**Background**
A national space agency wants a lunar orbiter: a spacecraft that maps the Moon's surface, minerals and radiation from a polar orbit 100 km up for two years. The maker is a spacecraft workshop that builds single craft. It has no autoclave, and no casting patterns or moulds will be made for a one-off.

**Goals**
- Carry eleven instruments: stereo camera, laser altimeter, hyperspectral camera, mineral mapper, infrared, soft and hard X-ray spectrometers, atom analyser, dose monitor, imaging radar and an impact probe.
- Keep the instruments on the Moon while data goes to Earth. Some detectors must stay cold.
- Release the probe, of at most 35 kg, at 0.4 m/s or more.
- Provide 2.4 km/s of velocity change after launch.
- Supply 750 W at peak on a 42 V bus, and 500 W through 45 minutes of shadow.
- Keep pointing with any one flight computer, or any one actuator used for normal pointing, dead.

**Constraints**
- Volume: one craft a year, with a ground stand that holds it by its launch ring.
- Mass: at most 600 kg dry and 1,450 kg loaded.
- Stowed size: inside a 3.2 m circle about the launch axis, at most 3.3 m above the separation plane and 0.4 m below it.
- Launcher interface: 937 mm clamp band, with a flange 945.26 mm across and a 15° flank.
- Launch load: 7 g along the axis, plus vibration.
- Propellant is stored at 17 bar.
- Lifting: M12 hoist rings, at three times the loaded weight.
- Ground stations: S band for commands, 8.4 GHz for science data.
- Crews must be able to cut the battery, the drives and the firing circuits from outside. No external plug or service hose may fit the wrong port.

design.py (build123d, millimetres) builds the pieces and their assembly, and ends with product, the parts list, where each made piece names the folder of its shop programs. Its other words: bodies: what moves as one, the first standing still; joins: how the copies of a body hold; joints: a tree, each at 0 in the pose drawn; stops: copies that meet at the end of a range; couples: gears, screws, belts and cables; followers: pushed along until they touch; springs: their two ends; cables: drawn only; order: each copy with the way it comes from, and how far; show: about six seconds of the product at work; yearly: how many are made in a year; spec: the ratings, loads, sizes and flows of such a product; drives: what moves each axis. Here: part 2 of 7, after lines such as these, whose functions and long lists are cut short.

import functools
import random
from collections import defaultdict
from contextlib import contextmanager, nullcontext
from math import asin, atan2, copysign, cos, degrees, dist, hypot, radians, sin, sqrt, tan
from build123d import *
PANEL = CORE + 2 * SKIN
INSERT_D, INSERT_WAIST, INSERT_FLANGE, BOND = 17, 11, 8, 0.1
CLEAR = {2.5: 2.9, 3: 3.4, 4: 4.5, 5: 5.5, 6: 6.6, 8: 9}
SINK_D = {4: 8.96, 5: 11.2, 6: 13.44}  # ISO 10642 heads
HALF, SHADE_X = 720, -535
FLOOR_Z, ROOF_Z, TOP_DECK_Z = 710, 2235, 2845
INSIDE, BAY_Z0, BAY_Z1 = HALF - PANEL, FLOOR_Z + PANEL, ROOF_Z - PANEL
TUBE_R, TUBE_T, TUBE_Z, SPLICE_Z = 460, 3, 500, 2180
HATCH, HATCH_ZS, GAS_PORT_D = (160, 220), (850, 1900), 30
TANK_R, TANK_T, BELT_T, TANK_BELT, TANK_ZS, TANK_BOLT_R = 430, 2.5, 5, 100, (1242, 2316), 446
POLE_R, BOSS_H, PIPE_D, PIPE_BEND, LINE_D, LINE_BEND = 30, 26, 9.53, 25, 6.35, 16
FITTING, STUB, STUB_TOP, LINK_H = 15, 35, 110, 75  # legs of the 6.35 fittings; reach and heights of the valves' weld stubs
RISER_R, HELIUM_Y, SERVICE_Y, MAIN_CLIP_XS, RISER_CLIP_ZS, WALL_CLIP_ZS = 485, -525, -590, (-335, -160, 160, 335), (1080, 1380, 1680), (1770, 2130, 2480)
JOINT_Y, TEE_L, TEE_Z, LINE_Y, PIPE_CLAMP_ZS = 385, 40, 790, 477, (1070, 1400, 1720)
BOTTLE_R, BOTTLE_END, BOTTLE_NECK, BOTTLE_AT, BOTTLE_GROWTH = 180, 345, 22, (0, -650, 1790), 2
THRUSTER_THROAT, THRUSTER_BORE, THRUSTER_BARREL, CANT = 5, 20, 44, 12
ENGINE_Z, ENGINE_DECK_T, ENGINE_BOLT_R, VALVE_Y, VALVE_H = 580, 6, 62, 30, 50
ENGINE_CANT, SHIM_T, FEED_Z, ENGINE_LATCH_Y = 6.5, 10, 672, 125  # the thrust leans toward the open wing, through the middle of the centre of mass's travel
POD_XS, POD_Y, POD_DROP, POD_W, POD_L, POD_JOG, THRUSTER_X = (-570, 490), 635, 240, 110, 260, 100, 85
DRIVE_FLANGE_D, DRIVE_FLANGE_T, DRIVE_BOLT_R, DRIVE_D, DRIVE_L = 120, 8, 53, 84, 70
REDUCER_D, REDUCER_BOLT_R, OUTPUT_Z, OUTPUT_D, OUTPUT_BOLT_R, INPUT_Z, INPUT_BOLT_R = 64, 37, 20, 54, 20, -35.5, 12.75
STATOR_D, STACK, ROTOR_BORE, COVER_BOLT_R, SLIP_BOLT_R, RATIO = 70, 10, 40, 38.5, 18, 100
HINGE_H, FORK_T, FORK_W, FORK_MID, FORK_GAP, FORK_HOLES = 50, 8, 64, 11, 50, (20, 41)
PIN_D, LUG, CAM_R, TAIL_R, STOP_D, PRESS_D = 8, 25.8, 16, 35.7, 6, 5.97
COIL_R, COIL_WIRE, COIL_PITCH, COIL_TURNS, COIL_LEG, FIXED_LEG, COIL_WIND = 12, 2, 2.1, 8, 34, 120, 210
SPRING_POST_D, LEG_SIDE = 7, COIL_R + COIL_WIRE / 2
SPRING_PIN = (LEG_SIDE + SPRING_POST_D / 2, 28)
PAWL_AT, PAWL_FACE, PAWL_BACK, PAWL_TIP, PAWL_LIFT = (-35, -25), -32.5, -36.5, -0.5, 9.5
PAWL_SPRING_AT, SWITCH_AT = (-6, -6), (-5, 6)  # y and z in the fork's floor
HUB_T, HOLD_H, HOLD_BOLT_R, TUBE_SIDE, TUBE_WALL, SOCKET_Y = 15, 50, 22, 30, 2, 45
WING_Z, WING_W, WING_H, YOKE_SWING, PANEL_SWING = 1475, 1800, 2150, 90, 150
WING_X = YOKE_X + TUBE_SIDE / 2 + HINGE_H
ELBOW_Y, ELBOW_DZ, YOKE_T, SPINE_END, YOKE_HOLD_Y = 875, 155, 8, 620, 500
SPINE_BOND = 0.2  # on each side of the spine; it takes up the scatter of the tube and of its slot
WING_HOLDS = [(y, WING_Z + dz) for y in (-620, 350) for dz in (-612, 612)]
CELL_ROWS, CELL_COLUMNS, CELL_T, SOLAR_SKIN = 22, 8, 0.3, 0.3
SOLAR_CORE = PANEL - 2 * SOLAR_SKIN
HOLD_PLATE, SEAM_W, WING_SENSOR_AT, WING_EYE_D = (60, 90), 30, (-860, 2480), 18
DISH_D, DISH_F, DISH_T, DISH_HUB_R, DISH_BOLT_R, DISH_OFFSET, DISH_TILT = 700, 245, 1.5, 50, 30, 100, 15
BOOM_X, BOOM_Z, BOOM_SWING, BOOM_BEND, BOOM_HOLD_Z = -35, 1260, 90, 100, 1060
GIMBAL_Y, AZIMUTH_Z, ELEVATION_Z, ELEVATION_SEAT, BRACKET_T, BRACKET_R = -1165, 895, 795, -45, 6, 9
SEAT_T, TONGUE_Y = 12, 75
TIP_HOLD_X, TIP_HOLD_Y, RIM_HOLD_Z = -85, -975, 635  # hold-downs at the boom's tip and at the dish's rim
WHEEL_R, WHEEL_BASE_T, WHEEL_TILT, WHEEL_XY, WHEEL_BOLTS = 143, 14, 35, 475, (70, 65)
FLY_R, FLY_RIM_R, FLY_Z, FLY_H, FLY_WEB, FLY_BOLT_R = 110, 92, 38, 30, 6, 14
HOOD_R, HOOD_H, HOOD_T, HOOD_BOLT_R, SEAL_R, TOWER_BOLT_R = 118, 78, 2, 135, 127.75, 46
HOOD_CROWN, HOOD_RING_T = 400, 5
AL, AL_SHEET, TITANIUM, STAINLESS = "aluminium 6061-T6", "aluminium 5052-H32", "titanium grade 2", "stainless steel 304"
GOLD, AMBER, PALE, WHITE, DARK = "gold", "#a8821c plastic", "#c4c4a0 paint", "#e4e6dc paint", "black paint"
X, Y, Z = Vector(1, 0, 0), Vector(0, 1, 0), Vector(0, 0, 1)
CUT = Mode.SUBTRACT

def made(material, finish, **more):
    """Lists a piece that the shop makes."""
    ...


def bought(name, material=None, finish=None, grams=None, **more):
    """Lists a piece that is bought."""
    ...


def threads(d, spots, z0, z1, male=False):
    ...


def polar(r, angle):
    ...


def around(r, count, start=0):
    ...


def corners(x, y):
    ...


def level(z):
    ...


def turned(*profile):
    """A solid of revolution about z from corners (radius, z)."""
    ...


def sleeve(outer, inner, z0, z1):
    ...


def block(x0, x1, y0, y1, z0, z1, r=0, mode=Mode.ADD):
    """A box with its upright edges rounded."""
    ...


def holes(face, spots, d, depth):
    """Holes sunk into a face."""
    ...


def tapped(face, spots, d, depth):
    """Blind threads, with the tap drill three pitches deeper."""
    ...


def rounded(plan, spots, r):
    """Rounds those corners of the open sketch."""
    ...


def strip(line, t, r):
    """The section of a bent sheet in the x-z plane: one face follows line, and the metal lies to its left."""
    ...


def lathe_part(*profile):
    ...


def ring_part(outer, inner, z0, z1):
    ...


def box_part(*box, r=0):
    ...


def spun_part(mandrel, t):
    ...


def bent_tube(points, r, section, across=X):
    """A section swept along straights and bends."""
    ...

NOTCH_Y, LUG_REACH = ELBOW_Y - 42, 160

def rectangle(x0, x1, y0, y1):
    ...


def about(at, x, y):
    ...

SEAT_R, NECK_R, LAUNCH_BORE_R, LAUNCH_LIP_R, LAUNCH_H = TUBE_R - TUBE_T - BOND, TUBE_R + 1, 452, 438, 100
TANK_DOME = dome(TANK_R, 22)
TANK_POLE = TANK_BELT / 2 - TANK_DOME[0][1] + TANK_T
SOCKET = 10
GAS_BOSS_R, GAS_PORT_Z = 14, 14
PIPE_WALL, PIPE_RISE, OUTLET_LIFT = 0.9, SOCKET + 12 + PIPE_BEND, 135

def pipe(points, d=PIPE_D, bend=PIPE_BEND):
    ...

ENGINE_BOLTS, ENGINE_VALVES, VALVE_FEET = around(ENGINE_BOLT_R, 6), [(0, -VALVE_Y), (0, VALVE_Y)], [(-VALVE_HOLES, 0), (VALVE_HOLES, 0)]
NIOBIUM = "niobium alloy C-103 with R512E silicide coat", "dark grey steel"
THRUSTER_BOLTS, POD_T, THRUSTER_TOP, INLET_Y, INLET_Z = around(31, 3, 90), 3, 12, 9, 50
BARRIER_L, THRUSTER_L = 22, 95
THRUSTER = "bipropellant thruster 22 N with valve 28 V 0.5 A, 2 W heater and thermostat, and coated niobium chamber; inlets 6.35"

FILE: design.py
@bought(THRUSTER, *NIOBIUM, 205)
def make_thruster():
    """Chamber and nozzle hang from the injector and touch nothing else; the characteristic length is 0.68 m."""
    r, bore, top, end = THRUSTER_THROAT / 2, THRUSTER_BORE / 2, -BARRIER_L, -BARRIER_L - THRUSTER_L
    cone, barrel = end + 43, top - THRUSTER_BARREL
    return lathe_part((bore, top), (bore + 2, top), (bore + 2, cone + 2), (24, end + 3), (24, end), (22, end), (9, cone), (r, cone + 3.9), (r, barrel - 2.7), (bore, barrel))


POD_FEET = corners(POD_W / 2 + 15, POD_L / 2 - 25)


@made(AL_SHEET, "grey paint")
def make_thruster_leg():
    """Its foot is on z = 0; two of them hang from the floor, with the thruster plate welded between."""
    w = POD_W / 2 - POD_T
    with BuildPart() as part:
        extrude(strip([(w, POD_DROP), (w, 0), (w + 28, 0)], POD_T, POD_T), POD_L / 2, both=True)
        holes(level(POD_T), [spot for spot in POD_FEET if spot[0] > 0], CLEAR[5], POD_T)
        holes(Plane.YZ.offset(POD_W / 2), [(s * 62, z) for s in (-1, 1) for z in (70, 165)], 70, POD_T)
    return part.part


CROWN = 30
THRUSTER_SEATS = [Pos(s * CROWN, 0, POD_T) * Rot(0, -s * CANT, 0) * Pos(s * (THRUSTER_X - CROWN), 0, 0) for s in (1, -1)]


@made(AL_SHEET, "grey paint")
def make_thruster_plate():
    """Its ends cant the thrusters outward, so that they turn the craft about its own axis too."""
    run, rise = polar(POD_L / 2 - CROWN, CANT)
    line = [(CROWN + run, POD_T + rise), (CROWN, POD_T), (-CROWN, POD_T), (-CROWN - run, POD_T + rise)]
    with BuildPart() as part:
        extrude(strip(line, POD_T, POD_T), POD_W / 2 - POD_T - BOND, both=True)
        for seat in THRUSTER_SEATS:
            holes(Plane(seat), [(0, 0)], 50, POD_T)
            holes(Plane(seat), THRUSTER_BOLTS, CLEAR[4], POD_T)
    return part.part


def line_unit(*stubs, d=LINE_D, high=85):
    """A valve on a foot; each weld stub is given by the middle of its end."""
    with BuildPart() as part:
        block(-40, 40, -16, 16, 0, 6, r=8)
        sleeve(44, 0, 6, high)
        holes(level(6), VALVE_FEET, CLEAR[5], 6)
        for x, y, z in stubs:
            end = Plane((x, y, z), z_dir=(0, y, 0) if y else Z)
            with BuildSketch(end):
                Circle(d / 2)
            extrude(amount=-STUB)
            holes(end, [(0, 0)], d - 2 * PIPE_WALL, SOCKET)
    return part.part


@bought("helium pressure regulator with start valve, filter and transducer, 310 to 17 bar, weld stubs 6.35", "titanium", "titanium", 1000)
def make_regulator():
    return line_unit((0, 0, STUB_TOP), (0, -STUB, LINK_H), (0, STUB, LINK_H))


@bought("series-redundant helium check valve with relief valve, 17 bar, weld stubs 6.35", "titanium", "titanium", 350)
def make_check_valve():
    """One to each tank, so that the propellants' vapours never meet."""
    return line_unit((0, STUB, LINK_H), (0, 0, STUB_TOP))


@bought("latching propellant valve with filter, opening and closing coils 28 V 0.5 A, weld stubs 6.35", "titanium", "titanium", 600)
def make_latch_valve():
    return line_unit(*[(0, s * STUB, TEE_Z - BAY_Z0) for s in (-1, 1)])


@bought("latching propellant valve with filter and back relief, opening and closing coils 28 V 0.5 A, weld stubs 9.53", "titanium", "titanium", 700)
def make_engine_latch_valve():
    """Shut through fuelling, launch and between the burns: a second seat ahead of the engine's own valve."""
    port = FEED_Z - ENGINE_Z - ENGINE_DECK_T
    return line_unit(*[(0, s * STUB, port) for s in (-1, 1)], d=PIPE_D, high=port + 12)


def service_valve(d):
    """Each has a hose thread of its own size, so that no hose fits the wrong one."""
    r, top = INSERT_D / 2, TEE_Z - FITTING - BAY_Z0
    bore = LINE_D / 2 - PIPE_WALL
    return lathe_part((0, -PANEL - 22), (d / 2, -PANEL - 22), (d / 2, -PANEL), (r, -PANEL), (r, 0), (LINE_D / 2, 0), (LINE_D / 2, top), (bore, top), (bore, 0), (0, 0))


@bought("capped oxidiser fill and drain valve for a 25 mm panel, hose thread M16 x 1.5, weld stub 6.35", "titanium", "titanium", 80)
def make_fill_valve():
    return service_valve(16)


@bought("capped fuel fill and drain valve for a 25 mm panel, hose thread M14 x 1.5, weld stub 6.35", "titanium", "titanium", 75)
def make_fuel_fill_valve():
    return service_valve(14)


@bought("capped oxidiser vent valve for a 25 mm panel, hose thread M12 x 1.25, weld stub 6.35", "titanium", "titanium", 70)
def make_oxidiser_vent_valve():
    return service_valve(12)


@bought("capped fuel vent valve for a 25 mm panel, hose thread M10 x 1, weld stub 6.35", "titanium", "titanium", 65)
def make_fuel_vent_valve():
    return service_valve(10)


@bought("capped helium fill valve 310 bar for a 25 mm panel, hose thread M8 x 1, weld stub 6.35", "titanium", "titanium", 60)
def make_helium_fill_valve():
    return service_valve(8)


# ---------------------------------------------------------------- 6.35 lines, butt welded by an orbital head
# Two mains run along each side of the floor, from pod to pod. The fuel's are drawn; the oxidiser's are the same, turned half round
MAIN_Y, FAR_MAIN_Y, MAIN_END, SHORT_L = POD_Y - INLET_Y, -POD_Y - INLET_Y, POD_XS[1] - POD_JOG - FITTING, -sum(POD_XS)
CROSSING_X = MAIN_END - SHORT_L - FITTING
BRANCH_X = (CROSSING_X - MAIN_END - FITTING) / 2
MIDDLE_L, LONG_L = MAIN_END + BRANCH_X - FITTING, MAIN_END + CROSSING_X - FITTING
LATCH_Y = MAIN_Y - FITTING - STUB
FILL_Y, HOP = LATCH_Y - STUB - FITTING, 55
BRANCH_PIPE = [(x, y, TEE_Z) for x, y in ((-TEE_L / 2, JOINT_Y + TEE_L / 2), (BRANCH_X, JOINT_Y + TEE_L / 2), (BRANCH_X, FILL_Y - FITTING))]
CROSSING_PIPE = [*[(x, y, TEE_Z) for x, y in ((CROSSING_X, MAIN_Y - FITTING), (CROSSING_X, 445), (RISER_R, 150), (RISER_R, -150), (CROSSING_X, -445), (CROSSING_X, -520))],
                 (CROSSING_X, -520 - HOP, TEE_Z + HOP), (CROSSING_X, FAR_MAIN_Y, TEE_Z + HOP), (CROSSING_X, FAR_MAIN_Y, TEE_Z + FITTING)]
POD_INLET, POD_CORNER = ((THRUSTER_SEATS[0] * Pos(0, 0, THRUSTER_TOP + INLET_Z + z)).position for z in (-SOCKET, 30))
THRUSTER_PIPE = [POD_INLET, POD_CORNER, (FITTING, 0, POD_CORNER.Z)]
POD_RISER = [(0, 0, POD_CORNER.Z + FITTING), (0, 0, 170), (POD_JOG, 0, 170), (POD_JOG, 0, POD_DROP + TEE_Z - FLOOR_Z - FITTING)]

# Helium: bottle, regulator, and for each tank a check valve, a vent and a riser that goes in by the cylinder's port
CHECK_X, GAS_TEE_Z, GAS_Z = 2 * STUB + SHORT_L, BAY_Z0 + STUB_TOP + FITTING, TANK_ZS[0] + TANK_POLE + GAS_PORT_Z
GAS_PORT_ANGLE, CHECK_R, GAS_JOINT_R, GAS_SOCKET_R = degrees(atan2(CHECK_X, -HELIUM_Y)), hypot(CHECK_X, HELIUM_Y), 430, GAS_BOSS_R - SOCKET + 2
FLOOR_CLIP_H, CLIP_H, WALL_CLIP_H, GAS_LINE_ANGLE = TEE_Z - BAY_Z0, RISER_R - TUBE_R, 10, 2
GAS_LINE_R = SEAT_R - WALL_CLIP_H
SERVICE_PIPE = [(0, HELIUM_Y - FITTING, GAS_TEE_Z), (0, SERVICE_Y, GAS_TEE_Z), (0, SERVICE_Y, TEE_Z - FITTING)]
BOTTLE_PIPE = [(0, BOTTLE_AT[1], BOTTLE_AT[2] - BOTTLE_END - BOTTLE_NECK + SOCKET), (0, BOTTLE_AT[1], 1290), (0, HELIUM_Y, 1290 + BOTTLE_AT[1] - HELIUM_Y), (0, HELIUM_Y, GAS_TEE_Z + FITTING)]
GAS_RISER = [(0, CHECK_R, GAS_TEE_Z + FITTING), (0, CHECK_R, 905), (0, RISER_R, 905 + CHECK_R - RISER_R), (0, RISER_R, GAS_Z), (0, GAS_JOINT_R, GAS_Z)]


def over_dome(k):
    """The line that a clip holds over a step of an upper dome: the step's normal, and the line's distance from the tank's middle along it."""
    a, b = (Vector(0, r, TANK_BELT / 2 - z) for r, z in TANK_DOME[k:k + 2])
    normal = X.cross(b - a).normalized()
    return normal, a.dot(normal) + TANK_T + CLIP_H, (a + b) / 2 + normal * (TANK_T + CLIP_H)


def gas_corner(k):
    """Where that line passes the height of the gas boss's socket."""
    normal, reach, _ = over_dome(k)
    return Vector(0, (reach - (TANK_POLE + GAS_PORT_Z) * normal.Z) / normal.Y, TANK_POLE + GAS_PORT_Z)


BRIDGE_STEP, SHOULDER_STEP = 3, 11
SHOULDER, BRIDGE_X, (GAS_LINE_X, GAS_LINE_Y) = gas_corner(SHOULDER_STEP), -gas_corner(BRIDGE_STEP).Y, polar(GAS_LINE_R, 90 + GAS_LINE_ANGLE)
GAS_BRIDGE = [(*polar(GAS_JOINT_R, 270 - GAS_PORT_ANGLE), GAS_Z), (BRIDGE_X, BRIDGE_X / tan(radians(GAS_PORT_ANGLE)), GAS_Z), (BRIDGE_X, GAS_LINE_Y + BRIDGE_X - GAS_LINE_X, GAS_Z),
              (GAS_LINE_X, GAS_LINE_Y, GAS_Z), (GAS_LINE_X, GAS_LINE_Y, HATCH_ZS[1])]
SHOULDER_WAY = over_dome(SHOULDER_STEP)[0].cross(X)
FUEL_GAS_PIPE = [(0, GAS_SOCKET_R, SHOULDER.Z), SHOULDER, SHOULDER + SHOULDER_WAY * ((GAS_LINE_R - SHOULDER.Y) / SHOULDER_WAY.Y), (0, GAS_LINE_R, HATCH_ZS[1] - TANK_ZS[1])]


def bent_line(points):
    return pipe(points, LINE_D, LINE_BEND)


def straight_line(length):
    return ring_part(LINE_D, LINE_D - 2 * PIPE_WALL, 0, length)


@made(TITANIUM, "titanium")
def make_short_line():
    """Also the last length of each main, which is trimmed to close it, and the links behind the regulator."""
    return straight_line(SHORT_L)


@made(TITANIUM, "titanium")
def make_middle_line():
    return straight_line(MIDDLE_L)


@made(TITANIUM, "titanium")
def make_long_line():
    return straight_line(LONG_L)


@made(TITANIUM, "titanium")
def make_branch_pipe():
    return bent_line(BRANCH_PIPE)


@made(TITANIUM, "titanium")
def make_crossing_pipe():
    """Round the cylinder to the far side, and over the other propellant's main."""
    return bent_line(CROSSING_PIPE)


@made(TITANIUM, "titanium")
def make_pod_riser():
    return bent_line(POD_RISER)


@made(TITANIUM, "titanium")
def make_thruster_pipe():
    return bent_line(THRUSTER_PIPE)


@made(TITANIUM, "titanium")
def make_bottle_pipe():
    """94 MPa at 310 bar."""
    return bent_line(BOTTLE_PIPE)


@made(TITANIUM, "titanium")
def make_service_pipe():
    """To the helium's fill valve, and to each tank's vent."""
    return bent_line(SERVICE_PIPE)


@made(TITANIUM, "titanium")
def make_gas_riser():
    return bent_line(GAS_RISER)


@made(TITANIUM, "titanium")
def make_oxidiser_gas_pipe():
    return straight_line(GAS_JOINT_R - GAS_SOCKET_R)


@made(TITANIUM, "titanium")
def make_gas_bridge():
    """Takes the fuel tank's helium over the lower tank to the upper hatch."""
    return bent_line(GAS_BRIDGE)


@made(TITANIUM, "titanium")
def make_fuel_gas_pipe():
    """From the upper hatch, through the gap of the tank's ring and over its dome."""
    return bent_line(FUEL_GAS_PIPE)


def fitting(*ways):
    with BuildPart() as part:
        Box(8, 8, 8)
        for way in ways:
            with BuildSketch(Plane((0, 0, 0), z_dir=way)):
                Circle(LINE_D / 2)
            extrude(amount=FITTING)
        for way in ways:
            holes(Plane(way * FITTING, z_dir=way), [(0, 0)], LINE_D - 2 * PIPE_WALL, FITTING)
        Box(5, 5, 5, mode=CUT)
    return part.part


@bought("butt-weld tee 6.35 x 0.9, 350 bar", "titanium", "titanium", 4)
def make_line_tee():
    return fitting(-X, X, Z)


@bought("butt-weld elbow 6.35 x 0.9, 350 bar", "titanium", "titanium", 3)
def make_line_elbow():
    return fitting(X, Z)


def stand_off(high, foot=80):
    """Its foot is on z = 0; the line snaps into its jaws, along x, and can slide there as it warms."""
    r = LINE_D / 2 + 0.05
    with BuildPart() as part:
        block(-foot / 2, foot / 2, -8, 8, 0, 2, r=5)
        sleeve(8, 0, 2, high - r - 0.2)
        with BuildSketch(Plane.YZ), Locations((0, high)):
            Circle(r + 1.2)
            Circle(r, mode=CUT)
            Rectangle(LINE_D - 0.8, LINE_D, align=(Align.CENTER, Align.MIN), mode=CUT)
        extrude(amount=5, both=True)
    return part.part


@bought("stand-off spring clip for 6.35 tube, 55 high, bonded foot 80 x 16", "PEEK", "brown plastic", 6.8)
def make_floor_clip():
    return stand_off(FLOOR_CLIP_H)


@bought("stand-off spring clip for 6.35 tube, 25 high, bonded foot 80 x 16", "PEEK", "brown plastic", 4.7)
def make_line_clip():
    return stand_off(CLIP_H)


@bought("stand-off spring clip for 6.35 tube, 25 high, bonded foot 20 x 16", "PEEK", "brown plastic", 2.4)
def make_dome_clip():
    return stand_off(CLIP_H, 20)


@bought("stand-off spring clip for 6.35 tube, 10 high, bonded foot 80 x 16", "PEEK", "brown plastic", 3.7)
def make_wall_clip():
    return stand_off(WALL_CLIP_H)


# ---------------------------------------------------------------- rotary actuator: the reducer's flange on z = 0, its output up
REDUCER = "strain wave reducer, hollow unit 17 with crossed roller output bearing, 100 to 1, 24 N m, bore 19"
STEPPER, SLIP_RING = "frameless two-phase stepper motor 70 x 10, bore 40, 28 V 1 A, 0.42 N m", "slip ring capsule, 18 ways of 5 A, with coaxial rotary joint"
ENCODER = "magnetic encoder ring and reader 32, bore 16, absolute 17 bit"
DRIVE_BOLTS, REDUCER_BOLTS, OUTPUT_BOLTS = around(DRIVE_BOLT_R, 4, 45), around(REDUCER_BOLT_R, 6), around(OUTPUT_BOLT_R, 6, 30)
INPUT_BOLTS, COVER_BOLTS, SLIP_BOLTS = around(INPUT_BOLT_R, 3), around(COVER_BOLT_R, 4), around(SLIP_BOLT_R, 3)
STATOR_Z, COVER_T, ENCODER_Z, LEAD_HOLE = -42, 6, -68, (0, -27)


@bought(REDUCER, "alloy steel", "grey steel", 680)
def make_reducer_housing():
    with BuildPart() as part:
        turned((16.1, -28.5), (REDUCER_D / 2 - 0.01, -28.5), (REDUCER_D / 2 - 0.01, 0), (DRIVE_D / 2, 0), (DRIVE_D / 2, 7), (32, 7), (32, 17), (27.05, 17), (27.05, 5), (16.1, 5))
        holes(level(7), REDUCER_BOLTS, CLEAR[4], 7)
    return part.part


@bought(REDUCER, "bearing steel", "bright steel", 200, threads=threads(4, OUTPUT_BOLTS, OUTPUT_Z, OUTPUT_Z - 9))
def make_reducer_output():
    with BuildPart() as part:
        turned((12.1, 5.05), (OUTPUT_D / 2, 5.05), (OUTPUT_D / 2, OUTPUT_Z), (8.05, OUTPUT_Z), (8.05, 16), (12.1, 16))
        holes(level(OUTPUT_Z), OUTPUT_BOLTS, 4, 9)
    return part.part


@bought(REDUCER, "alloy steel", "bright steel", 120, threads=threads(3, INPUT_BOLTS, INPUT_Z, INPUT_Z + 6))
def make_reducer_input():
    with BuildPart() as part:
        turned((9.5, INPUT_Z), (16, INPUT_Z), (16, 4.9), (12, 4.9), (12, 15.9), (9.5, 15.9))
        holes(level(INPUT_Z + 6), INPUT_BOLTS, 3, 6)
    return part.part


@made(AL, "aluminium")
def make_drive_housing():
    bore, seat = REDUCER_D / 2 + 0.01, STATOR_D / 2 + 0.02
    with BuildPart() as part:
        turned((bore + 0.5, 0), (DRIVE_FLANGE_D / 2, 0), (DRIVE_FLANGE_D / 2, -DRIVE_FLANGE_T), (DRIVE_D / 2, -DRIVE_FLANGE_T), (DRIVE_D / 2, -DRIVE_L),
               (seat + 0.5, -DRIVE_L), (seat, 0.5 - DRIVE_L), (seat, STATOR_Z), (bore, STATOR_Z), (bore, -0.5))
        holes(Plane.XY, DRIVE_BOLTS, CLEAR[5], DRIVE_FLANGE_T)
        tapped(Plane.XY, REDUCER_BOLTS, 4, 10.5)
        tapped(level(-DRIVE_L).reverse(), COVER_BOLTS, 3, 8)
    return part.part


def stator():
    """The stack hangs from z = 0, with an end winding on each side."""
    return lathe_part((24.5, 0), (25.5, 0), (25.5, 4), (31.5, 4), (31.5, 0), (STATOR_D / 2, 0), (STATOR_D / 2, -STACK), (31.5, -STACK), (31.5, -STACK - 4), (25.5, -STACK - 4), (25.5, -STACK), (24.5, -STACK))


def rotor():
    return ring_part(47.8, ROTOR_BORE, -STACK - 1, 1)


@bought(STEPPER, "laminated silicon steel", "copper", 170)
def make_stepper_stator():
    return stator()


@bought(STEPPER, "steel ring with samarium-cobalt magnets", "nickel", 55)
def make_stepper_rotor():
    return rotor()


HUB_FLOOR = INPUT_Z - 4


@made(AL, "aluminium")
def make_rotor_hub():
    r = ROTOR_BORE / 2 - 0.02
    with BuildPart() as part:
        turned((9.5, INPUT_Z), (16.02, INPUT_Z), (16.02, INPUT_Z + 2), (22, INPUT_Z + 2), (22, STATOR_Z + 1), (r, STATOR_Z + 1), (r, -53.5), (r - 0.5, -54), (17, -54), (17, HUB_FLOOR), (9.5, HUB_FLOOR))
        holes(level(INPUT_Z), INPUT_BOLTS, CLEAR[3], 4)
    return part.part


@made(AL, "aluminium")
def make_cable_tube():
    """Turns with the output: it keeps the loom off the input shaft, and carries the encoder ring and the slip ring's rotor."""
    return lathe_part((6.5, OUTPUT_Z + 1.5), (11, OUTPUT_Z + 1.5), (11, OUTPUT_Z), (7.98, OUTPUT_Z), (7.98, ENCODER_Z - 0.5), (7.5, ENCODER_Z - 1), (6.5, ENCODER_Z - 1))


@bought(ENCODER, "stainless steel", "steel", 25)
def make_encoder_ring():
    return ring_part(32, 16, ENCODER_Z, ENCODER_Z + 6)


@bought(ENCODER, "aluminium", "black plastic", 8)
def make_encoder_reader():
    return box_part(-8, 8, 16.4, 26, -DRIVE_L, ENCODER_Z + 7)


@made(AL, "aluminium")
def make_drive_cover():
    r, back = STATOR_D / 2 - 0.02, -DRIVE_L - COVER_T
    with BuildPart() as part:
        turned((7.5, back), (DRIVE_D / 2, back), (DRIVE_D / 2, -DRIVE_L), (r, -DRIVE_L), (r, 1.5 - DRIVE_L), (r - 0.5, 2 - DRIVE_L), (32, 2 - DRIVE_L), (32, -DRIVE_L), (7.5, -DRIVE_L))
        holes(level(-DRIVE_L), COVER_BOLTS, CLEAR[3], COVER_T)
        holes(level(-DRIVE_L), SLIP_BOLTS, 3, COVER_T)
        holes(level(-DRIVE_L), [LEAD_HOLE], 7, COVER_T)
    return part.part


@bought("nylon bush 7 x 5.4 x 6", "nylon", "white plastic", 0.2)
def make_lead_bush():
    """For the motor's and the encoder's leads."""
    return ring_part(7 - BOND, 5.4, -DRIVE_L - COVER_T, -DRIVE_L)


SLIP_Z = -DRIVE_L - COVER_T


@bought(SLIP_RING, "aluminium", "black paint", 90)
def make_slip_ring_stator():
    with BuildPart() as part:
        turned((6.55, SLIP_Z), (22, SLIP_Z), (22, SLIP_Z - 3), (12.5, SLIP_Z - 3), (12.5, SLIP_Z - 40), (0, SLIP_Z - 40), (0, SLIP_Z - 30), (6.55, SLIP_Z - 30))
        holes(level(SLIP_Z), SLIP_BOLTS, CLEAR[3], 3)
    return part.part


@bought(SLIP_RING, "brass", "brass", 20)
def make_slip_ring_rotor():
    return ring_part(12.94, 0, SLIP_Z - 29.9, ENCODER_Z + 9)


# ---------------------------------------------------------------- deployment hinge: axis z, the fork's foot toward -x, the arm stowed along +y
FORK_BOLTS = [(y, FORK_MID + z) for y, z in corners(*FORK_HOLES)]
CHEEK_Z0, CHEEK_Z1 = FORK_MID - FORK_GAP / 2, FORK_MID + FORK_GAP / 2
STOP_PIN = tuple(Vector(26, LEG_SIDE + STOP_D / 2).rotate(Axis.Z, FIXED_LEG))[:2]
TAIL_LEAD = degrees(atan2(STOP_PIN[1], STOP_PIN[0]) + asin(STOP_D / 2 / hypot(*STOP_PIN)))
FORK_FLOOR, SWITCH_D, SWITCH_SEAT, SPRING_SEAT = FORK_T - HINGE_H, 8, 6, 5


@made(AL, "aluminium")
def make_hinge_fork():
    w, top, floor_ = FORK_W / 2, level(CHEEK_Z1 + FORK_T), Plane.YZ.offset(FORK_FLOOR)
    with BuildPart() as part:
        with BuildSketch(level(CHEEK_Z0 - FORK_T)) as cheek:
            Polygon((FORK_FLOOR, -w), (-28, -w), (14, -10), (14, 10), (-28, w), (FORK_FLOOR, w), align=None)
            rounded(cheek, [(14, -10), (14, 10)], 12)
        extrude(amount=FORK_GAP + 2 * FORK_T)
        block(FORK_FLOOR, 20, -w, w, CHEEK_Z0, CHEEK_Z1, mode=CUT)
        block(-HINGE_H, FORK_FLOOR, -w, w, FORK_MID - 49, FORK_MID + 49)
        holes(top, [(0, 0)], PIN_D, FORK_GAP + 2 * FORK_T)
        holes(top, [STOP_PIN, PAWL_AT], PRESS_D, FORK_GAP + 2 * FORK_T)
        holes(floor_, FORK_BOLTS, CLEAR[5], FORK_T)
        holes(floor_, [PAWL_SPRING_AT], 5.5, SPRING_SEAT)
        holes(floor_, [SWITCH_AT], SWITCH_D + BOND, SWITCH_SEAT)
        holes(Plane.XZ.offset(-SWITCH_AT[0]), [(FORK_FLOOR - FORK_T / 2, SWITCH_AT[1])], 3, w - SWITCH_AT[0])  # the switch's lead
    return part.part

def lug(swing, width, reach):
    """After its swing the tail meets the stop pin, and the pawl drops in behind it."""
    lead, trail = TAIL_LEAD + swing, 180 + swing
    with BuildPart() as part:
        with BuildSketch() as plan:
            Circle(CAM_R)
            Polygon((0, 0), polar(TAIL_R, lead), polar(TAIL_R, (lead + trail) / 2), polar(TAIL_R, trail), align=None)
            Polygon((-width / 2, 0), (width / 2, 0), (SPRING_PIN[0] + 7, SPRING_PIN[1] - 7), (SPRING_PIN[0] + 7, SPRING_PIN[1] + 3), (width / 2, 40), (width / 2, reach), (-width / 2, reach), align=None)
            root = sqrt(CAM_R ** 2 - width ** 2 / 4)
            rounded(plan, [polar(CAM_R, lead), polar(CAM_R, trail), (-width / 2, root), (width / 2, 40), polar(CAM_R, 10)], 4.5)
        extrude(amount=LUG / 2, both=True)
        holes(level(LUG / 2), [(0, 0)], PIN_D + 2, LUG)
        holes(level(LUG / 2), [SPRING_PIN], PRESS_D, LUG)
    return part.part


@made("aluminium 7075-T6", "aluminium")
def make_root_lug():
    return lug(YOKE_SWING, LUG, SOCKET_Y + 60)


@made("aluminium 7075-T6", "aluminium")
def make_panel_lug():
    return lug(PANEL_SWING, SOLAR_CORE - BOND, LUG_REACH)


@bought("flanged composite bush 8 x 10 x 9.5, flange 15", "steel, bronze and PTFE", "bronze", 3)
def make_hinge_bush():
    r = (PIN_D + 2 + 0.04) / 2  # sold oversize, to press into an H7 bore
    return lathe_part((4.02, -8.5), (r, -8.5), (r, 0), (7.5, 0), (7.5, 1), (4.02, 1))


CLIP_Z, CLIP_T, SHANK_D = CHEEK_Z0 - FORK_T - 0.95, 0.7, PIN_D - 0.03


@made("stainless steel 420", "ground steel")
def make_hinge_pin():
    r, top = SHANK_D / 2, CHEEK_Z1 + FORK_T
    return lathe_part((0, top + 2.5), (6, top + 2.5), (6, top), (r, top), (r, CLIP_Z + 0.75), (3, CLIP_Z + 0.75), (3, CLIP_Z), (r, CLIP_Z), (r, CLIP_Z - 2), (r - 0.5, CLIP_Z - 2.5), (0, CLIP_Z - 2.5))


@bought("DIN6799 6")
def make_pin_clip():
    with BuildPart() as part:
        sleeve(12, 6, 0, CLIP_T)
        block(0, 7, -2.6, 2.6, 0, CLIP_T, mode=CUT)
    return part.part


HARD_STEEL = "hardened steel, 60 HRC", "ground steel"


def dowel(length):
    r = STOP_D / 2
    return lathe_part((0, 0), (r - 0.3, 0), (r, 1.2), (r, length - 0.5), (r - 0.5, length), (0, length))


@bought("hardened dowel pin 6 m6 x 65, steel, DIN 6325", *HARD_STEEL, 14.4)
def make_fork_pin():
    return dowel(65)


@bought("hardened dowel pin 6 m6 x 40, steel, ISO 8734", *HARD_STEEL, 8.9)
def make_spring_pin():
    return dowel(40)


COIL_Z, COIL_WRAP = LUG / 2 + 1 + COIL_WIRE / 2 + 0.5, 360 * COIL_TURNS + 270 - FIXED_LEG
COIL_RISE = COIL_PITCH * COIL_WRAP / 360
COIL_START = Vector(*polar(COIL_R, FIXED_LEG + 90), COIL_Z)
COIL_TIPS = (COIL_START + Vector(*polar(COIL_LEG, FIXED_LEG)), Vector(COIL_R, COIL_LEG, COIL_Z + COIL_RISE))


@made("acetal (POM)", "white plastic")
def make_spring_arbor():
    return ring_part(20, PIN_D + 0.2, LUG / 2 + 1.05, CHEEK_Z1 - 0.1)


@made("stainless steel 303", "steel")
def make_spring_post():
    """Pressed into the lug up to its shoulder; its head keeps the spring's leg on it."""
    r, neck, head = STOP_D / 2 + 0.01, SPRING_POST_D / 2, COIL_TIPS[1].Z + COIL_WIRE / 2 + 0.2
    return lathe_part((0, -3), (r - 0.4, -3), (r, -2), (r, LUG / 2), (neck, LUG / 2), (neck, head), (6.5, head), (6.5, CHEEK_Z1 - 0.4), (0, CHEEK_Z1 - 0.4))


def hinge_spring():
    with BuildPart() as part:
        sleeve(2 * COIL_R + COIL_WIRE + 0.04, 2 * COIL_R - COIL_WIRE - 0.04, COIL_Z - COIL_WIRE / 2 - 0.02, COIL_Z + COIL_RISE + COIL_WIRE / 2 + 0.02)
        for tip, way in zip(COIL_TIPS, (FIXED_LEG, 90)):
            with BuildSketch(Plane(tip, z_dir=(*polar(1, way), 0))):
                Circle(COIL_WIRE / 2)
            extrude(amount=-COIL_LEG)
    return part.part


@made("stainless spring steel 301", "steel")
def make_hinge_spring():
    return hinge_spring()


PAWL_SPRING_D, PAWL_WIRE, PAWL_COILS, PAWL_FREE, PAWL_SEAT = 5, 0.4, 8, 16.5, 1.5
PAWL_SPRING_L = PAWL_BACK + PAWL_SEAT - FORK_FLOOR + SPRING_SEAT


@made("aluminium 7075-T6", "aluminium")
def make_latch_pawl():
    """Its heel rests on the fork's floor. It takes the tail's push end-on, and the push turns it further in."""
    x, y = PAWL_AT
    with BuildPart() as part:
        with BuildSketch() as plan:
            Polygon((FORK_FLOOR, y - 6), (x + 6, y - 6), (x + 6, y + 2), (PAWL_FACE, y + 8), (PAWL_FACE, PAWL_TIP), (PAWL_BACK, PAWL_TIP), (PAWL_BACK, y + 13), (FORK_FLOOR, y - 0.5), align=None)
            rounded(plan, [(PAWL_FACE, y + 8), (PAWL_BACK, y + 13)], 8)
            rounded(plan, [(x + 6, y - 6), (x + 6, y + 2)], 4)
        extrude(amount=LUG / 2 + 1, both=True)
        holes(level(LUG / 2 + 1), [PAWL_AT], STOP_D + 0.05, LUG + 2)
        holes(Plane.YZ.offset(PAWL_BACK + PAWL_SEAT), [PAWL_SPRING_AT], 5.5, 2 * PAWL_SEAT)
    return part.part


@made("acetal (POM)", "white plastic")
def make_pawl_spacer():
    return ring_part(13, STOP_D + 0.2, LUG / 2 + 1.1, CHEEK_Z1 - 0.1)


@made(STAINLESS, "steel")
def make_pawl_spring():
    return ring_part(PAWL_SPRING_D, PAWL_SPRING_D - 2 * PAWL_WIRE, 0, PAWL_SPRING_L)


SWITCH, SWITCH_GAP, SWITCH_TRAVEL = "sealed plunger microswitch 8 x 7, side lead, 28 V 1 A", 1.5, 2.5


@bought(SWITCH, "PBT", "black plastic", 1.5)
def make_latch_switch():
    """z = 0 is the fork's floor."""
    return lathe_part((0, -SWITCH_SEAT), (SWITCH_D / 2, -SWITCH_SEAT), (SWITCH_D / 2, 1), (1.3, 1), (1.3, 1 - SWITCH_SEAT), (0, 1 - SWITCH_SEAT))


@bought(SWITCH, "PBT", "red plastic", 0.1)
def make_switch_plunger():
    """Pressed in by the pawl as the tail passes, and let out once the hinge is latched."""
    return ring_part(2.5, 0, 1 - SWITCH_SEAT + SWITCH_TRAVEL, PAWL_BACK - FORK_FLOOR - SWITCH_GAP)


# ---------------------------------------------------------------- hold-downs
HOLD_DOWN, HOLD_BOLTS = "pyrotechnic separation nut with cup and cone stud M6, 28 V, fires at 3.5 A in 10 ms", around(HOLD_BOLT_R, 3, 90)
POST_H = WING_X - PANEL / 2 - HALF - HOLD_H


@bought(HOLD_DOWN, "titanium", "titanium", 160)
def make_separation_nut():
    with BuildPart() as part:
        turned((0, 0), (28, 0), (28, 5), (15, 5), (15, HOLD_H - 4), (11, HOLD_H - 4), (5, HOLD_H - 12), (0, HOLD_H - 12))
        holes(level(5), HOLD_BOLTS, CLEAR[5], 5)
    return part.part


def stud(top):
    return lathe_part((0, HOLD_H - 11), (5.75, HOLD_H - 11), (11, HOLD_H - 4), (11, HOLD_H - 3.5), (14, HOLD_H - 3.5), (14, HOLD_H), (3, HOLD_H), (3, top), (0, top))


ARM_STUD, PANEL_STUD, SLEEVE_D = HOLD_H + TUBE_SIDE + 10, HOLD_H + PANEL + 10, 12


@bought(HOLD_DOWN, "titanium", "titanium", 20, threads=threads(6, [(0, 0)], ARM_STUD - 20, ARM_STUD, True))
def make_arm_stud():
    return stud(ARM_STUD)


@bought(HOLD_DOWN, "titanium", "titanium", 19, threads=threads(6, [(0, 0)], PANEL_STUD - 20, PANEL_STUD, True))
def make_panel_stud():
    return stud(PANEL_STUD)


@made(AL, "aluminium")
def make_hold_down_post():
    with BuildPart() as part:
        sleeve(56, 32, 0, POST_H)
        holes(level(POST_H), HOLD_BOLTS, CLEAR[6], POST_H)
    return part.part


@made("aluminium 7075-T6", "aluminium")
def make_crush_sleeve():
    """Carries a stud's preload across a square tube."""
    return ring_part(SLEEVE_D, CLEAR[6], 0, TUBE_SIDE)


@made(AL, "aluminium")
def make_hold_down_washer():
    return ring_part(28, CLEAR[6], 0, 2)


@made(AL, "aluminium")
def make_hold_down_plate():
    with BuildPart() as part:
        block(*about((0, 0), HOLD_PLATE[0] / 2, HOLD_PLATE[1] / 2), 0, 2, r=6)
        holes(level(2), [(0, 0)], CLEAR[6], 2)
    return part.part


# ---------------------------------------------------------------- wing
HUB_H = HALF + HUB_T - INSIDE - OUTPUT_Z


@made(AL, "aluminium")
def make_wing_hub():
    """Pilots on the cable tube's head; the loom leaves by the groove."""
    with BuildPart() as part:
        turned((11.02, HUB_H), (52, HUB_H), (52, HUB_H - 14), (OUTPUT_D / 2, HUB_H - 14), (OUTPUT_D / 2, 0), (11.5, 0), (11.02, 0.5))
        holes(level(HUB_H), OUTPUT_BOLTS, CLEAR[4], HUB_H)
        holes(level(HUB_H), OUTPUT_BOLTS, 8, 6)
        holes(level(HUB_H), corners(*FORK_HOLES), 5, 14)
        block(0, 53, -5, 5, HUB_H - 11, HUB_H, mode=CUT)
    return part.part


def box_section():
    with BuildSketch() as section:
        Rectangle(TUBE_SIDE, TUBE_SIDE)
        Rectangle(TUBE_SIDE - 2 * TUBE_WALL, TUBE_SIDE - 2 * TUBE_WALL, mode=CUT)
    return section.sketch


@made(AL, DARK)
def make_yoke_spine():
    with BuildPart() as part:
        extrude(Plane.XZ.offset(-SOCKET_Y) * box_section(), SOCKET_Y - SPINE_END)
        holes(Plane.YZ.offset(TUBE_SIDE / 2), [(YOKE_HOLD_Y, 0)], SLEEVE_D + BOND, TUBE_SIDE)
    return part.part


@made(AL, DARK)
def make_yoke_frame():
    """A triangle from the spine to the two panel hinges."""
    root, tip, half = 540, ELBOW_Y + FORK_W / 2, ELBOW_DZ + 55
    with BuildPart() as part:
        with BuildSketch() as plan:
            outline = [(root, -45), (tip - 70, -half), (tip, -half), (tip, half), (tip - 70, half), (root, 25)]
            window = [(SPINE_END + 30, -58), (tip - FORK_W, -half + 48), (tip - FORK_W, half - 48), (SPINE_END + 30, 45)]
            Polygon(*outline, align=None)
            Polygon(*window, align=None, mode=CUT)
            rounded(plan, outline + window, 12)
        extrude(amount=-YOKE_T)
        block(root - 1, SPINE_END, -FORK_MID - TUBE_SIDE / 2 - SPINE_BOND, -FORK_MID + TUBE_SIDE / 2 + SPINE_BOND, -YOKE_T, 0, mode=CUT)
        holes(Plane.XY, [(ELBOW_Y + y, s * ELBOW_DZ + z) for y, z in corners(*FORK_HOLES) for s in (-1, 1)], 5, YOKE_T)
    return part.part


@bought("solar cell circuit, 22 strings of glass-covered triple-junction cells, 42 V 375 W", "germanium and glass", "#1c2026 plastic", 1700)
def make_solar_cells():
    """One half of the panel, from its middle seam outward."""
    y0, y1, z0, z1 = 15 - WING_W / 2, NOTCH_Y - 8, 18, WING_H / 2 - 12
    middle, wide, row = (y0 + y1) / 2, y1 - y0, (z1 - z0) / CELL_ROWS
    with BuildPart() as part:
        with BuildSketch(Plane.XZ.offset(-z0)) as section, Locations((middle, 0)):
            Rectangle(wide, CELL_T)
            with GridLocations(wide / CELL_COLUMNS, CELL_T, CELL_COLUMNS - 1, 2):
                Rectangle(3, CELL_T / 2, mode=CUT)
        extrude(section.sketch, z1 - z0, dir=Y)
        with BuildSketch() as gaps:
            with Locations((middle, (z0 + z1) / 2)), GridLocations(wide / 2, row, 2, CELL_ROWS - 1):
                Rectangle(wide / 2 - 12, 3)
            with Locations(*[(y, z - WING_Z) for y, z in WING_HOLDS if z > WING_Z]):
                Rectangle(HOLD_PLATE[0] + 6, HOLD_PLATE[1] + 6)
            with Locations((WING_SENSOR_AT[0], WING_SENSOR_AT[1] - WING_Z)):
                Rectangle(WING_EYE_D + 6, WING_EYE_D + 6)
        extrude(gaps.sketch, CELL_T, both=True, mode=CUT)
    return part.part


@bought("silver-plated bus ribbon in polyimide, four ways of 10 A, 30 wide", "copper and polyimide", "aluminium", 120)
def make_seam_ribbon():
    """Gathers the strings along the panel's middle."""
    return box_part(15 - WING_W / 2, NOTCH_Y - 8, -SEAM_W / 2, SEAM_W / 2, 0, CELL_T)


@bought("four-quadrant sun sensor, its eye on an 18 mm stem for a 25 mm panel, bonded foot 40 x 40", "aluminium", "aluminium", 50)
def make_wing_sun_sensor():
    """Its case is on the panel's back; its eye, at -z, stands through the panel and looks the way that the cells do."""
    eye = WING_EYE_D / 2
    with BuildPart() as part:
        block(-20, 20, -20, 20, 0, 3, r=4)
        turned((0, -PANEL - 2), (eye - 2, -PANEL - 2), (eye - 1, -PANEL - 3), (eye, -PANEL - 3), (eye, 0), (15, 0), (15, 20), (9, 28), (0, 28))
    return part.part


# ---------------------------------------------------------------- boom, gimbal and dish
BOOM_Y, BOOM_LOW = -HALF - HUB_T - HINGE_H, AZIMUTH_Z - LUG / 2
BOOM = [(0, BOOM_Y, BOOM_Z - SOCKET_Y), (0, BOOM_Y, BOOM_LOW), (0, GIMBAL_Y + TONGUE_Y, BOOM_LOW)]


@made(AL, "aluminium")
def make_boom_pad():
    with BuildPart() as part:
        block(-FORK_W / 2 - 3, FORK_W / 2 + 3, -55, 55, 0, HUB_T, r=6)
        holes(level(HUB_T), corners(*FORK_HOLES), CLEAR[5], HUB_T)
    return part.part


@made(AL, "grey paint")
def make_boom():
    with BuildPart() as part:
        add(bent_tube(BOOM, BOOM_BEND, box_section()))
        holes(Plane.XZ.offset(TUBE_SIDE / 2 - BOOM_Y), [(0, BOOM_HOLD_Z)], SLEEVE_D + BOND, TUBE_SIDE)
    return part.part


BOOM_LUG_L = BOOM_X - TUBE_SIDE / 2 - TIP_HOLD_X + TUBE_SIDE / 2


@made(AL, "grey paint")
def make_boom_lug():
    """Welded on the boom's side by the gimbal, for the stud of the tip's hold-down."""
    with BuildPart() as part:
        block(-TUBE_SIDE / 2, BOOM_LUG_L - TUBE_SIDE / 2, -TUBE_SIDE / 2 + 3, TUBE_SIDE / 2 - 3, 0, TUBE_SIDE)
        holes(level(TUBE_SIDE), [(0, 0)], CLEAR[6], TUBE_SIDE)
    return part.part


TRESTLE_W, TRESTLE_H, TRESTLE_ROOTS, TRESTLE_NOSE, TRESTLE_LAP, TRESTLE_FOOT = 130, -HALF - TIP_HOLD_Y, (-68, 95), 37, 28, 38
TRESTLE_FEET, STAY_FEET = ([(root + copysign(TRESTLE_FOOT - 10, root), y) for y in (-15, 35, 85)] for root in TRESTLE_ROOTS)


def trestle_leg(line, feet, top, bolt_d):
    """A Z with a foot, a lightened leg and a head."""
    (x0, z0), (x1, z1) = line[1:3]
    leg = Plane(((x0 + x1) / 2, TRESTLE_W / 2 - 30, (z0 + z1) / 2), x_dir=(x1 - x0, 0, z1 - z0), z_dir=(z0 - z1, 0, x1 - x0))
    with BuildPart() as part:
        extrude(Pos(0, -30) * strip(line, BRACKET_T, BRACKET_R), TRESTLE_W, dir=Y)
        holes(level(BRACKET_T), feet, CLEAR[5], BRACKET_T)
        holes(level(top), HOLD_BOLTS, bolt_d, BRACKET_T)
        holes(level(top), [(0, 0)], 12, BRACKET_T)
        holes(leg.offset(BRACKET_T), [(-52, 0), (52, 0)], 85, BRACKET_T)
    return part.part


@made(AL_SHEET, GOLD)
def make_boom_trestle():
    """Stands on the front wall and carries the boom's tip, with the gimbal, through launch; x runs up the craft."""
    root, z = TRESTLE_ROOTS[0], TRESTLE_H - BRACKET_T
    return trestle_leg([(root - TRESTLE_FOOT, 0), (root, 0), (-TRESTLE_NOSE, z), (TRESTLE_LAP, z)], TRESTLE_FEET, TRESTLE_H, CLEAR[5])


@made(AL_SHEET, GOLD)
def make_trestle_stay():
    """The trestle's upper leg; the hold-down's screws draw the two heads together."""
    root, z = TRESTLE_ROOTS[1], TRESTLE_H - 2 * BRACKET_T
    return trestle_leg([(-TRESTLE_LAP, z), (TRESTLE_NOSE, z), (root, 0), (root + TRESTLE_FOOT, 0)], STAY_FEET, z + BRACKET_T, 5)


@made(AL, "aluminium")
def make_azimuth_seat():
    """Its tongue is bonded into the boom."""
    r = DRIVE_FLANGE_D / 2 + 2
    with BuildPart() as part:
        with BuildSketch() as plan:
            Circle(r)
            Polygon(*rectangle(-LUG / 2, LUG / 2, 0, TONGUE_Y + 50), align=None)
            rounded(plan, [(s * LUG / 2, sqrt(r ** 2 - LUG ** 2 / 4)) for s in (-1, 1)], 10)
        extrude(amount=SEAT_T)
        block(-LUG / 2, LUG / 2, TONGUE_Y - 3, TONGUE_Y + 50, SEAT_T, LUG)
        holes(level(SEAT_T), [(0, 0)], DRIVE_D + 2, SEAT_T)
        holes(level(SEAT_T), DRIVE_BOLTS, 5, SEAT_T)
    return part.part


GIMBAL_DROP = AZIMUTH_Z - OUTPUT_Z - ELEVATION_Z


@made(AL_SHEET, "aluminium")
def make_azimuth_bracket():
    """Hangs from the azimuth output on z = 0 and carries the elevation actuator."""
    r, neck = DRIVE_FLANGE_D / 2 + 4, 30
    side = Plane.YZ.offset(ELEVATION_SEAT + BRACKET_T)
    with BuildPart() as part:
        extrude(strip([(neck, 0), (ELEVATION_SEAT, 0), (ELEVATION_SEAT, -GIMBAL_DROP)], BRACKET_T, BRACKET_R), neck, both=True)
        with BuildSketch(side) as plate:
            outline = [(-neck, -BRACKET_T - BRACKET_R - 3), (-r, -GIMBAL_DROP + 38), (-r, -GIMBAL_DROP - r), (r, -GIMBAL_DROP - r), (r, -GIMBAL_DROP + 38), (neck, -BRACKET_T - BRACKET_R - 3)]
            Polygon(*outline, align=None)
            rounded(plate, outline[2:4], r - 1)
        extrude(amount=-BRACKET_T)
        holes(side, [(0, -GIMBAL_DROP)], DRIVE_D + 2, BRACKET_T)
        holes(side, [(y, z - GIMBAL_DROP) for y, z in DRIVE_BOLTS], 5, BRACKET_T)
        holes(Plane.XY, [(0, 0)], 22.4, BRACKET_T)
        holes(Plane.XY, OUTPUT_BOLTS, CLEAR[4], BRACKET_T)
    return part.part


DISH_X = -BOOM_X - ELEVATION_SEAT - OUTPUT_Z
DISH_BOLTS = around(DISH_BOLT_R, 4, 45)


@made(AL_SHEET, "aluminium")
def make_dish_bracket():
    """On the elevation output at x = 0; the dish hangs under its foot."""
    face = Plane.YZ.offset(BRACKET_T)
    with BuildPart() as part:
        extrude(strip([(0, 32), (0, -DISH_OFFSET), (DISH_X + 42, -DISH_OFFSET)], BRACKET_T, BRACKET_R), 36, both=True)
        holes(face, [(0, 0)], 22.4, BRACKET_T)
        holes(face, OUTPUT_BOLTS, CLEAR[4], BRACKET_T)
        holes(face, [(0, -52)], 28, BRACKET_T)
        holes(level(BRACKET_T - DISH_OFFSET), [(DISH_X, 0)], 16, BRACKET_T)
        holes(level(BRACKET_T - DISH_OFFSET), [(DISH_X + x, y) for x, y in DISH_BOLTS], 5, BRACKET_T)
    return part.part


DISH = [(8, 0), *[(r, (r ** 2 - DISH_HUB_R ** 2) / (4 * DISH_F)) for r in range(DISH_HUB_R, DISH_D // 2 + 1, 20)]]
DISH_DEPTH, FEED_L = DISH[-1][1], 205
HUB_Y, HUB_Z = GIMBAL_Y + DISH_OFFSET * sin(radians(DISH_TILT)), ELEVATION_Z - DISH_OFFSET * cos(radians(DISH_TILT))
STOWED_BOWL, TAB_T = Pos(0, HUB_Y, HUB_Z) * Rot(DISH_TILT, 0, 0) * Pos(0, 0, -DISH_T) * Rot(180, 0, 0), 20


def on_bowl(r):
    """A frame on the dish's face, on the side toward the bus."""
    (r0, z0), (r1, z1) = next(step_ for step_ in zip(DISH, DISH[1:]) if step_[1][0] >= r)
    return Pos(0, -r, z0 + (z1 - z0) * (r - r0) / (r1 - r0)) * Rot(-degrees(atan2(z1 - z0, r1 - r0)), 0, 0)


TAB_SEATS = [on_bowl(r) for r in (302, 338)]


@made(AL_SHEET, WHITE)
def make_dish():
    with BuildPart() as part:
        add(spun_part(DISH, DISH_T))
        holes(Plane.XY, DISH_BOLTS, CLEAR[5], DISH_T)
        for seat in TAB_SEATS:
            holes(Plane(seat).offset(1), [(0, 0)], CLEAR[4], DISH_T + 2)
    return part.part


@made(AL, WHITE)
def make_dish_tab():
    """Drawn as stowed. Held down, it locks both gimbal axes for launch."""
    face, low = -HALF - HOLD_H, RIM_HOLD_Z - 15
    bed = [tuple((STOWED_BOWL * on_bowl(r) * Pos(0, 0, BOND)).position)[1:] for r in (290, 310, 330, 346)]
    with BuildPart() as part:
        with BuildSketch(Plane.YZ):
            Polygon(*bed, (face, bed[-1][1] - 4), (face, low), (face - TUBE_SIDE, low), (face - TUBE_SIDE, low + 32), (bed[0][0] - 6, bed[0][1] - 18), align=None)
        extrude(amount=TAB_T / 2, both=True)
        holes(Plane((0, face, RIM_HOLD_Z), z_dir=Y), [(0, 0)], CLEAR[6], TUBE_SIDE)
        for seat in TAB_SEATS:
            tapped(Plane(STOWED_BOWL * seat).reverse(), [(0, 0)], 4, 10.5)
    return part.part


REST_W, REST_L, REST_FEET = 84, 82, [(x, y) for x in (35, 70) for y in (-30, 30)]


@made(AL_SHEET, GOLD)
def make_dish_rest():
    """Hangs under the floor's edge, with its foot on z = 0, and carries the hold-down of the dish's rim."""
    drop, upright = FLOOR_Z - RIM_HOLD_Z, Plane.YZ.offset(BRACKET_T)
    with BuildPart() as part:
        extrude(strip([(0, drop + 32), (0, 0), (REST_L, 0)], BRACKET_T, BRACKET_R), REST_W / 2, both=True)
        holes(level(BRACKET_T), REST_FEET, CLEAR[5], BRACKET_T)
        holes(upright, [(x, drop - y) for x, y in HOLD_BOLTS], 5, BRACKET_T)
        holes(upright, [(0, drop)], 12, BRACKET_T)
    return part.part


@made(AL, "aluminium")
def make_feed():
    """A round X-band waveguide that ends under a splash plate."""
    with BuildPart() as part:
        turned((12.5, 0), (38, 0), (38, 5), (16, 5), (16, FEED_L - 45), (12.5, FEED_L - 45))
        holes(level(5), DISH_BOLTS, CLEAR[5], 5)
    return part.part


@bought("coaxial launcher for 25 mm round waveguide, 8.4 GHz, SMA", "aluminium", "brass", 35)
def make_feed_launcher():
    return lathe_part((0, -14), (5, -14), (5, 0), (12.45, 0), (12.45, 20), (11.5, 20), (11.5, 4), (1, 4), (1, 13), (0, 13))


@made("PS", "clear")
def make_feed_window():
    """Cross-linked polystyrene, which loses next to nothing at X band; its point matches it to the guide."""
    return lathe_part((0, -50), (2, -50), (12.45, -15), (12.45, 0), (16, 0), (36, 38), (36, 42), (0, 42))


@made(AL_SHEET, WHITE)
def make_splash_plate():
    return ring_part(80, 0, 0, 3)


# ---------------------------------------------------------------- reaction wheel: the top of its base on z = 0
WHEEL_MOTOR = "frameless brushless motor 70 x 10, bore 40, eight poles, six leads, Hall sensors, 28 V 2.8 A, 0.14 N m"
TOWER_BOLTS, HOOD_BOLTS, FLY_BOLTS, WHEEL_PLUG = around(TOWER_BOLT_R, 4, 45), around(HOOD_BOLT_R, 12), around(FLY_BOLT_R, 3), (0, 62)
WHEEL_PORT = (0, -62)
RETAINER_T, RETAINER_BOLTS, RETAINER_NIP = 3, around(19.5, 3, 30), 0.15  # the upper bearing stands so far proud of its seat
BEARING_ZS, WASHER_T, TOWER_FLANGE, WHEEL_STATOR_Z, WHEEL_LEAD_Z, FLY_SEAT = (-2, 26), 3.5, 6, 44, 38, FLY_Z + FLY_H - FLY_WEB


@made(AL, "aluminium")
def make_wheel_base():
    """Every thread inside the seal is blind."""
    with BuildPart() as part:
        sleeve(2 * WHEEL_R, 0, -WHEEL_BASE_T, 0)
        with BuildSketch():
            Circle(SEAL_R + 1.7)
            Circle(SEAL_R - 1.7, mode=CUT)
        extrude(amount=-1.9, mode=CUT)
        holes(Plane.XY, [(0, 0)], 40, 2.2)
        holes(Plane.XY, [(0, 0)], 24, 7)
        holes(Plane.XY, HOOD_BOLTS, 4, WHEEL_BASE_T)
        holes(Plane.XY, [WHEEL_PLUG], 12, WHEEL_BASE_T)
        holes(Plane.XY, [WHEEL_PORT], 6, WHEEL_BASE_T)
        tapped(Plane.XY, TOWER_BOLTS, 5, 9.5)
        tapped(level(-WHEEL_BASE_T).reverse(), corners(*WHEEL_BOLTS), 5, 9.5)
    return part.part


@bought("hermetic circular connector, 12 ways", "stainless steel", "steel", 20)
def make_wheel_connector():
    return lathe_part((0, -WHEEL_BASE_T - 12), (5.97, -WHEEL_BASE_T - 12), (5.97, 0), (9, 0), (9, 3), (0, 3))


@bought("flanged copper pinch-off tube 6", "copper", "copper", 6)
def make_pinch_off_tube():
    """The housing is pumped down through it, left with nitrogen at an eighth of an atmosphere, and pinched shut."""
    return lathe_part((0, -WHEEL_BASE_T - 16), (2.97, -WHEEL_BASE_T - 13), (2.97, 0), (6, 0), (6, 1.5), (2, 1.5), (2, -WHEEL_BASE_T - 11), (0, -WHEEL_BASE_T - 11))


@made(AL, "aluminium")
def make_wheel_tower():
    """Holds both bearings and the stator in line; the upper bearing is clamped on its shoulder, the lower slides under its wave spring."""
    seat, low, high, free = STATOR_D / 2 + 0.02, BEARING_ZS[0] + 10, BEARING_ZS[1], 28.02 / 2
    face = high + 8 - RETAINER_NIP
    with BuildPart() as part:
        turned((14.5, -2), (19.98, -2), (19.98, 0), (52, 0), (52, TOWER_FLANGE), (40, TOWER_FLANGE), (40, 56), (seat + 0.5, 56), (seat, 55.5), (seat, WHEEL_STATOR_Z), (32, WHEEL_STATOR_Z),
               (32, face), (14.5, face), (free, face - 0.5), (free, high), (12, high), (12, low), (free, low), (free, -1.5))
        holes(level(TOWER_FLANGE), TOWER_BOLTS, CLEAR[5], TOWER_FLANGE)
        tapped(level(face), RETAINER_BOLTS, 4, 10)
        holes(Plane.XZ.offset(-29), [(0, WHEEL_LEAD_Z)], 6, 12)  # motor leads
    return part.part


@made(AL, "aluminium")
def make_bearing_retainer():
    """Clamps the upper bearing's outer ring, and so holds the rotor through launch in a wheel that hangs from the roof."""
    with BuildPart() as part:
        sleeve(52, 24, 0, RETAINER_T)
        with Locations(level(RETAINER_T)), Locations(*RETAINER_BOLTS):
            CounterSinkHole(CLEAR[4] / 2, SINK_D[4] / 2, counter_sink_angle=90)
    return part.part


@made("stainless steel 303", "steel")
def make_wheel_spindle():
    r, seat, end = 6, ROTOR_BORE / 2 - 0.02, BEARING_ZS[0] + 0.2
    with BuildPart() as part:
        turned((0, end), (r - 0.5, end), (r, end + 0.5), (r, 34), (8, 34), (8, 39), (22, 39), (22, 43), (seat, 43), (seat, FLY_SEAT), (7.98, FLY_SEAT), (7.98, FLY_SEAT + 4.5), (7.5, FLY_SEAT + 5), (0, FLY_SEAT + 5))
        tapped(level(end).reverse(), [(0, 0)], 5, 14)
        tapped(level(FLY_SEAT), FLY_BOLTS, 5, 11.5)
    return part.part


@made("stainless steel 303", "steel")
def make_bearing_spacer():
    return ring_part(16, 12.1, BEARING_ZS[0] + 8, BEARING_ZS[1])


@made("stainless steel 303", "steel")
def make_spindle_washer():
    bore, sink, top = CLEAR[5] / 2, SINK_D[5] / 2, BEARING_ZS[0]
    return lathe_part((bore, top), (8, top), (8, top - WASHER_T), (sink, top - WASHER_T), (bore, top - WASHER_T + sink - bore))


@bought("BEARING 6001")
def make_bearing_inner():
    return ring_part(17.1, 12, 0, 8)


@bought("BEARING 6001")
def make_bearing_outer():
    return ring_part(28, 17.6, 0, 8)


@bought("wave spring 22 x 27.6, free 3, fitted 2, 40 N", "stainless spring steel", "steel", 1)
def make_wave_spring():
    return ring_part(27.6, 22, 0, 2)


@bought(WHEEL_MOTOR, "laminated silicon steel", "copper", 170)
def make_wheel_stator():
    return stator()


@bought(WHEEL_MOTOR, "steel ring with samarium-cobalt magnets", "nickel", 55)
def make_wheel_rotor():
    return rotor()


BALANCE_HOLES = around((FLY_R + FLY_RIM_R) / 2, 24)


@made(STAINLESS, "steel")
def make_flywheel():
    """Six spokes, and 24 tapped holes for balancing."""
    top, spoke = FLY_Z + FLY_H, 7
    with BuildPart() as part:
        turned((8, FLY_SEAT), (FLY_RIM_R, FLY_SEAT), (FLY_RIM_R, FLY_Z), (FLY_R - 0.5, FLY_Z), (FLY_R, FLY_Z + 0.5), (FLY_R, top - 0.5), (FLY_R - 0.5, top), (8, top))
        with BuildSketch(level(top)) as windows:
            Circle(FLY_RIM_R - 4)
            Circle(36, mode=CUT)
            with PolarLocations(0, 3, angular_range=180):
                Rectangle(2 * FLY_R, 2 * spoke, mode=CUT)
            fillet(windows.vertices(), 7)
        extrude(amount=-FLY_WEB, mode=CUT)
        holes(level(top), FLY_BOLTS, CLEAR[5], FLY_WEB)
        tapped(level(top), BALANCE_HOLES, 4, 8)
    return part.part


CROWN_ARC = [(r, (r ** 2 - (HOOD_R - 15) ** 2) / (2 * HOOD_CROWN)) for r in range(HOOD_R - 15, 20, -15)][::-1]  # domed, to bear the air outside
HOOD = [(0, CROWN_ARC[0][1]), *CROWN_ARC, *[(HOOD_R - 12 + 12 * sin(radians(a)), 12.6 - 12 * cos(radians(a))) for a in range(30, 91, 15)],
        *[(HOOD_R + 5 - 5 * cos(radians(a)), HOOD_H - 5 + 5 * sin(radians(a))) for a in range(0, 91, 30)], (WHEEL_R, HOOD_H)]


@made(AL_SHEET, DARK)
def make_wheel_cover():
    with BuildPart() as part:
        add(spun_part(HOOD, HOOD_T))
        holes(level(HOOD_H), HOOD_BOLTS, CLEAR[4], HOOD_T)
    return part.part
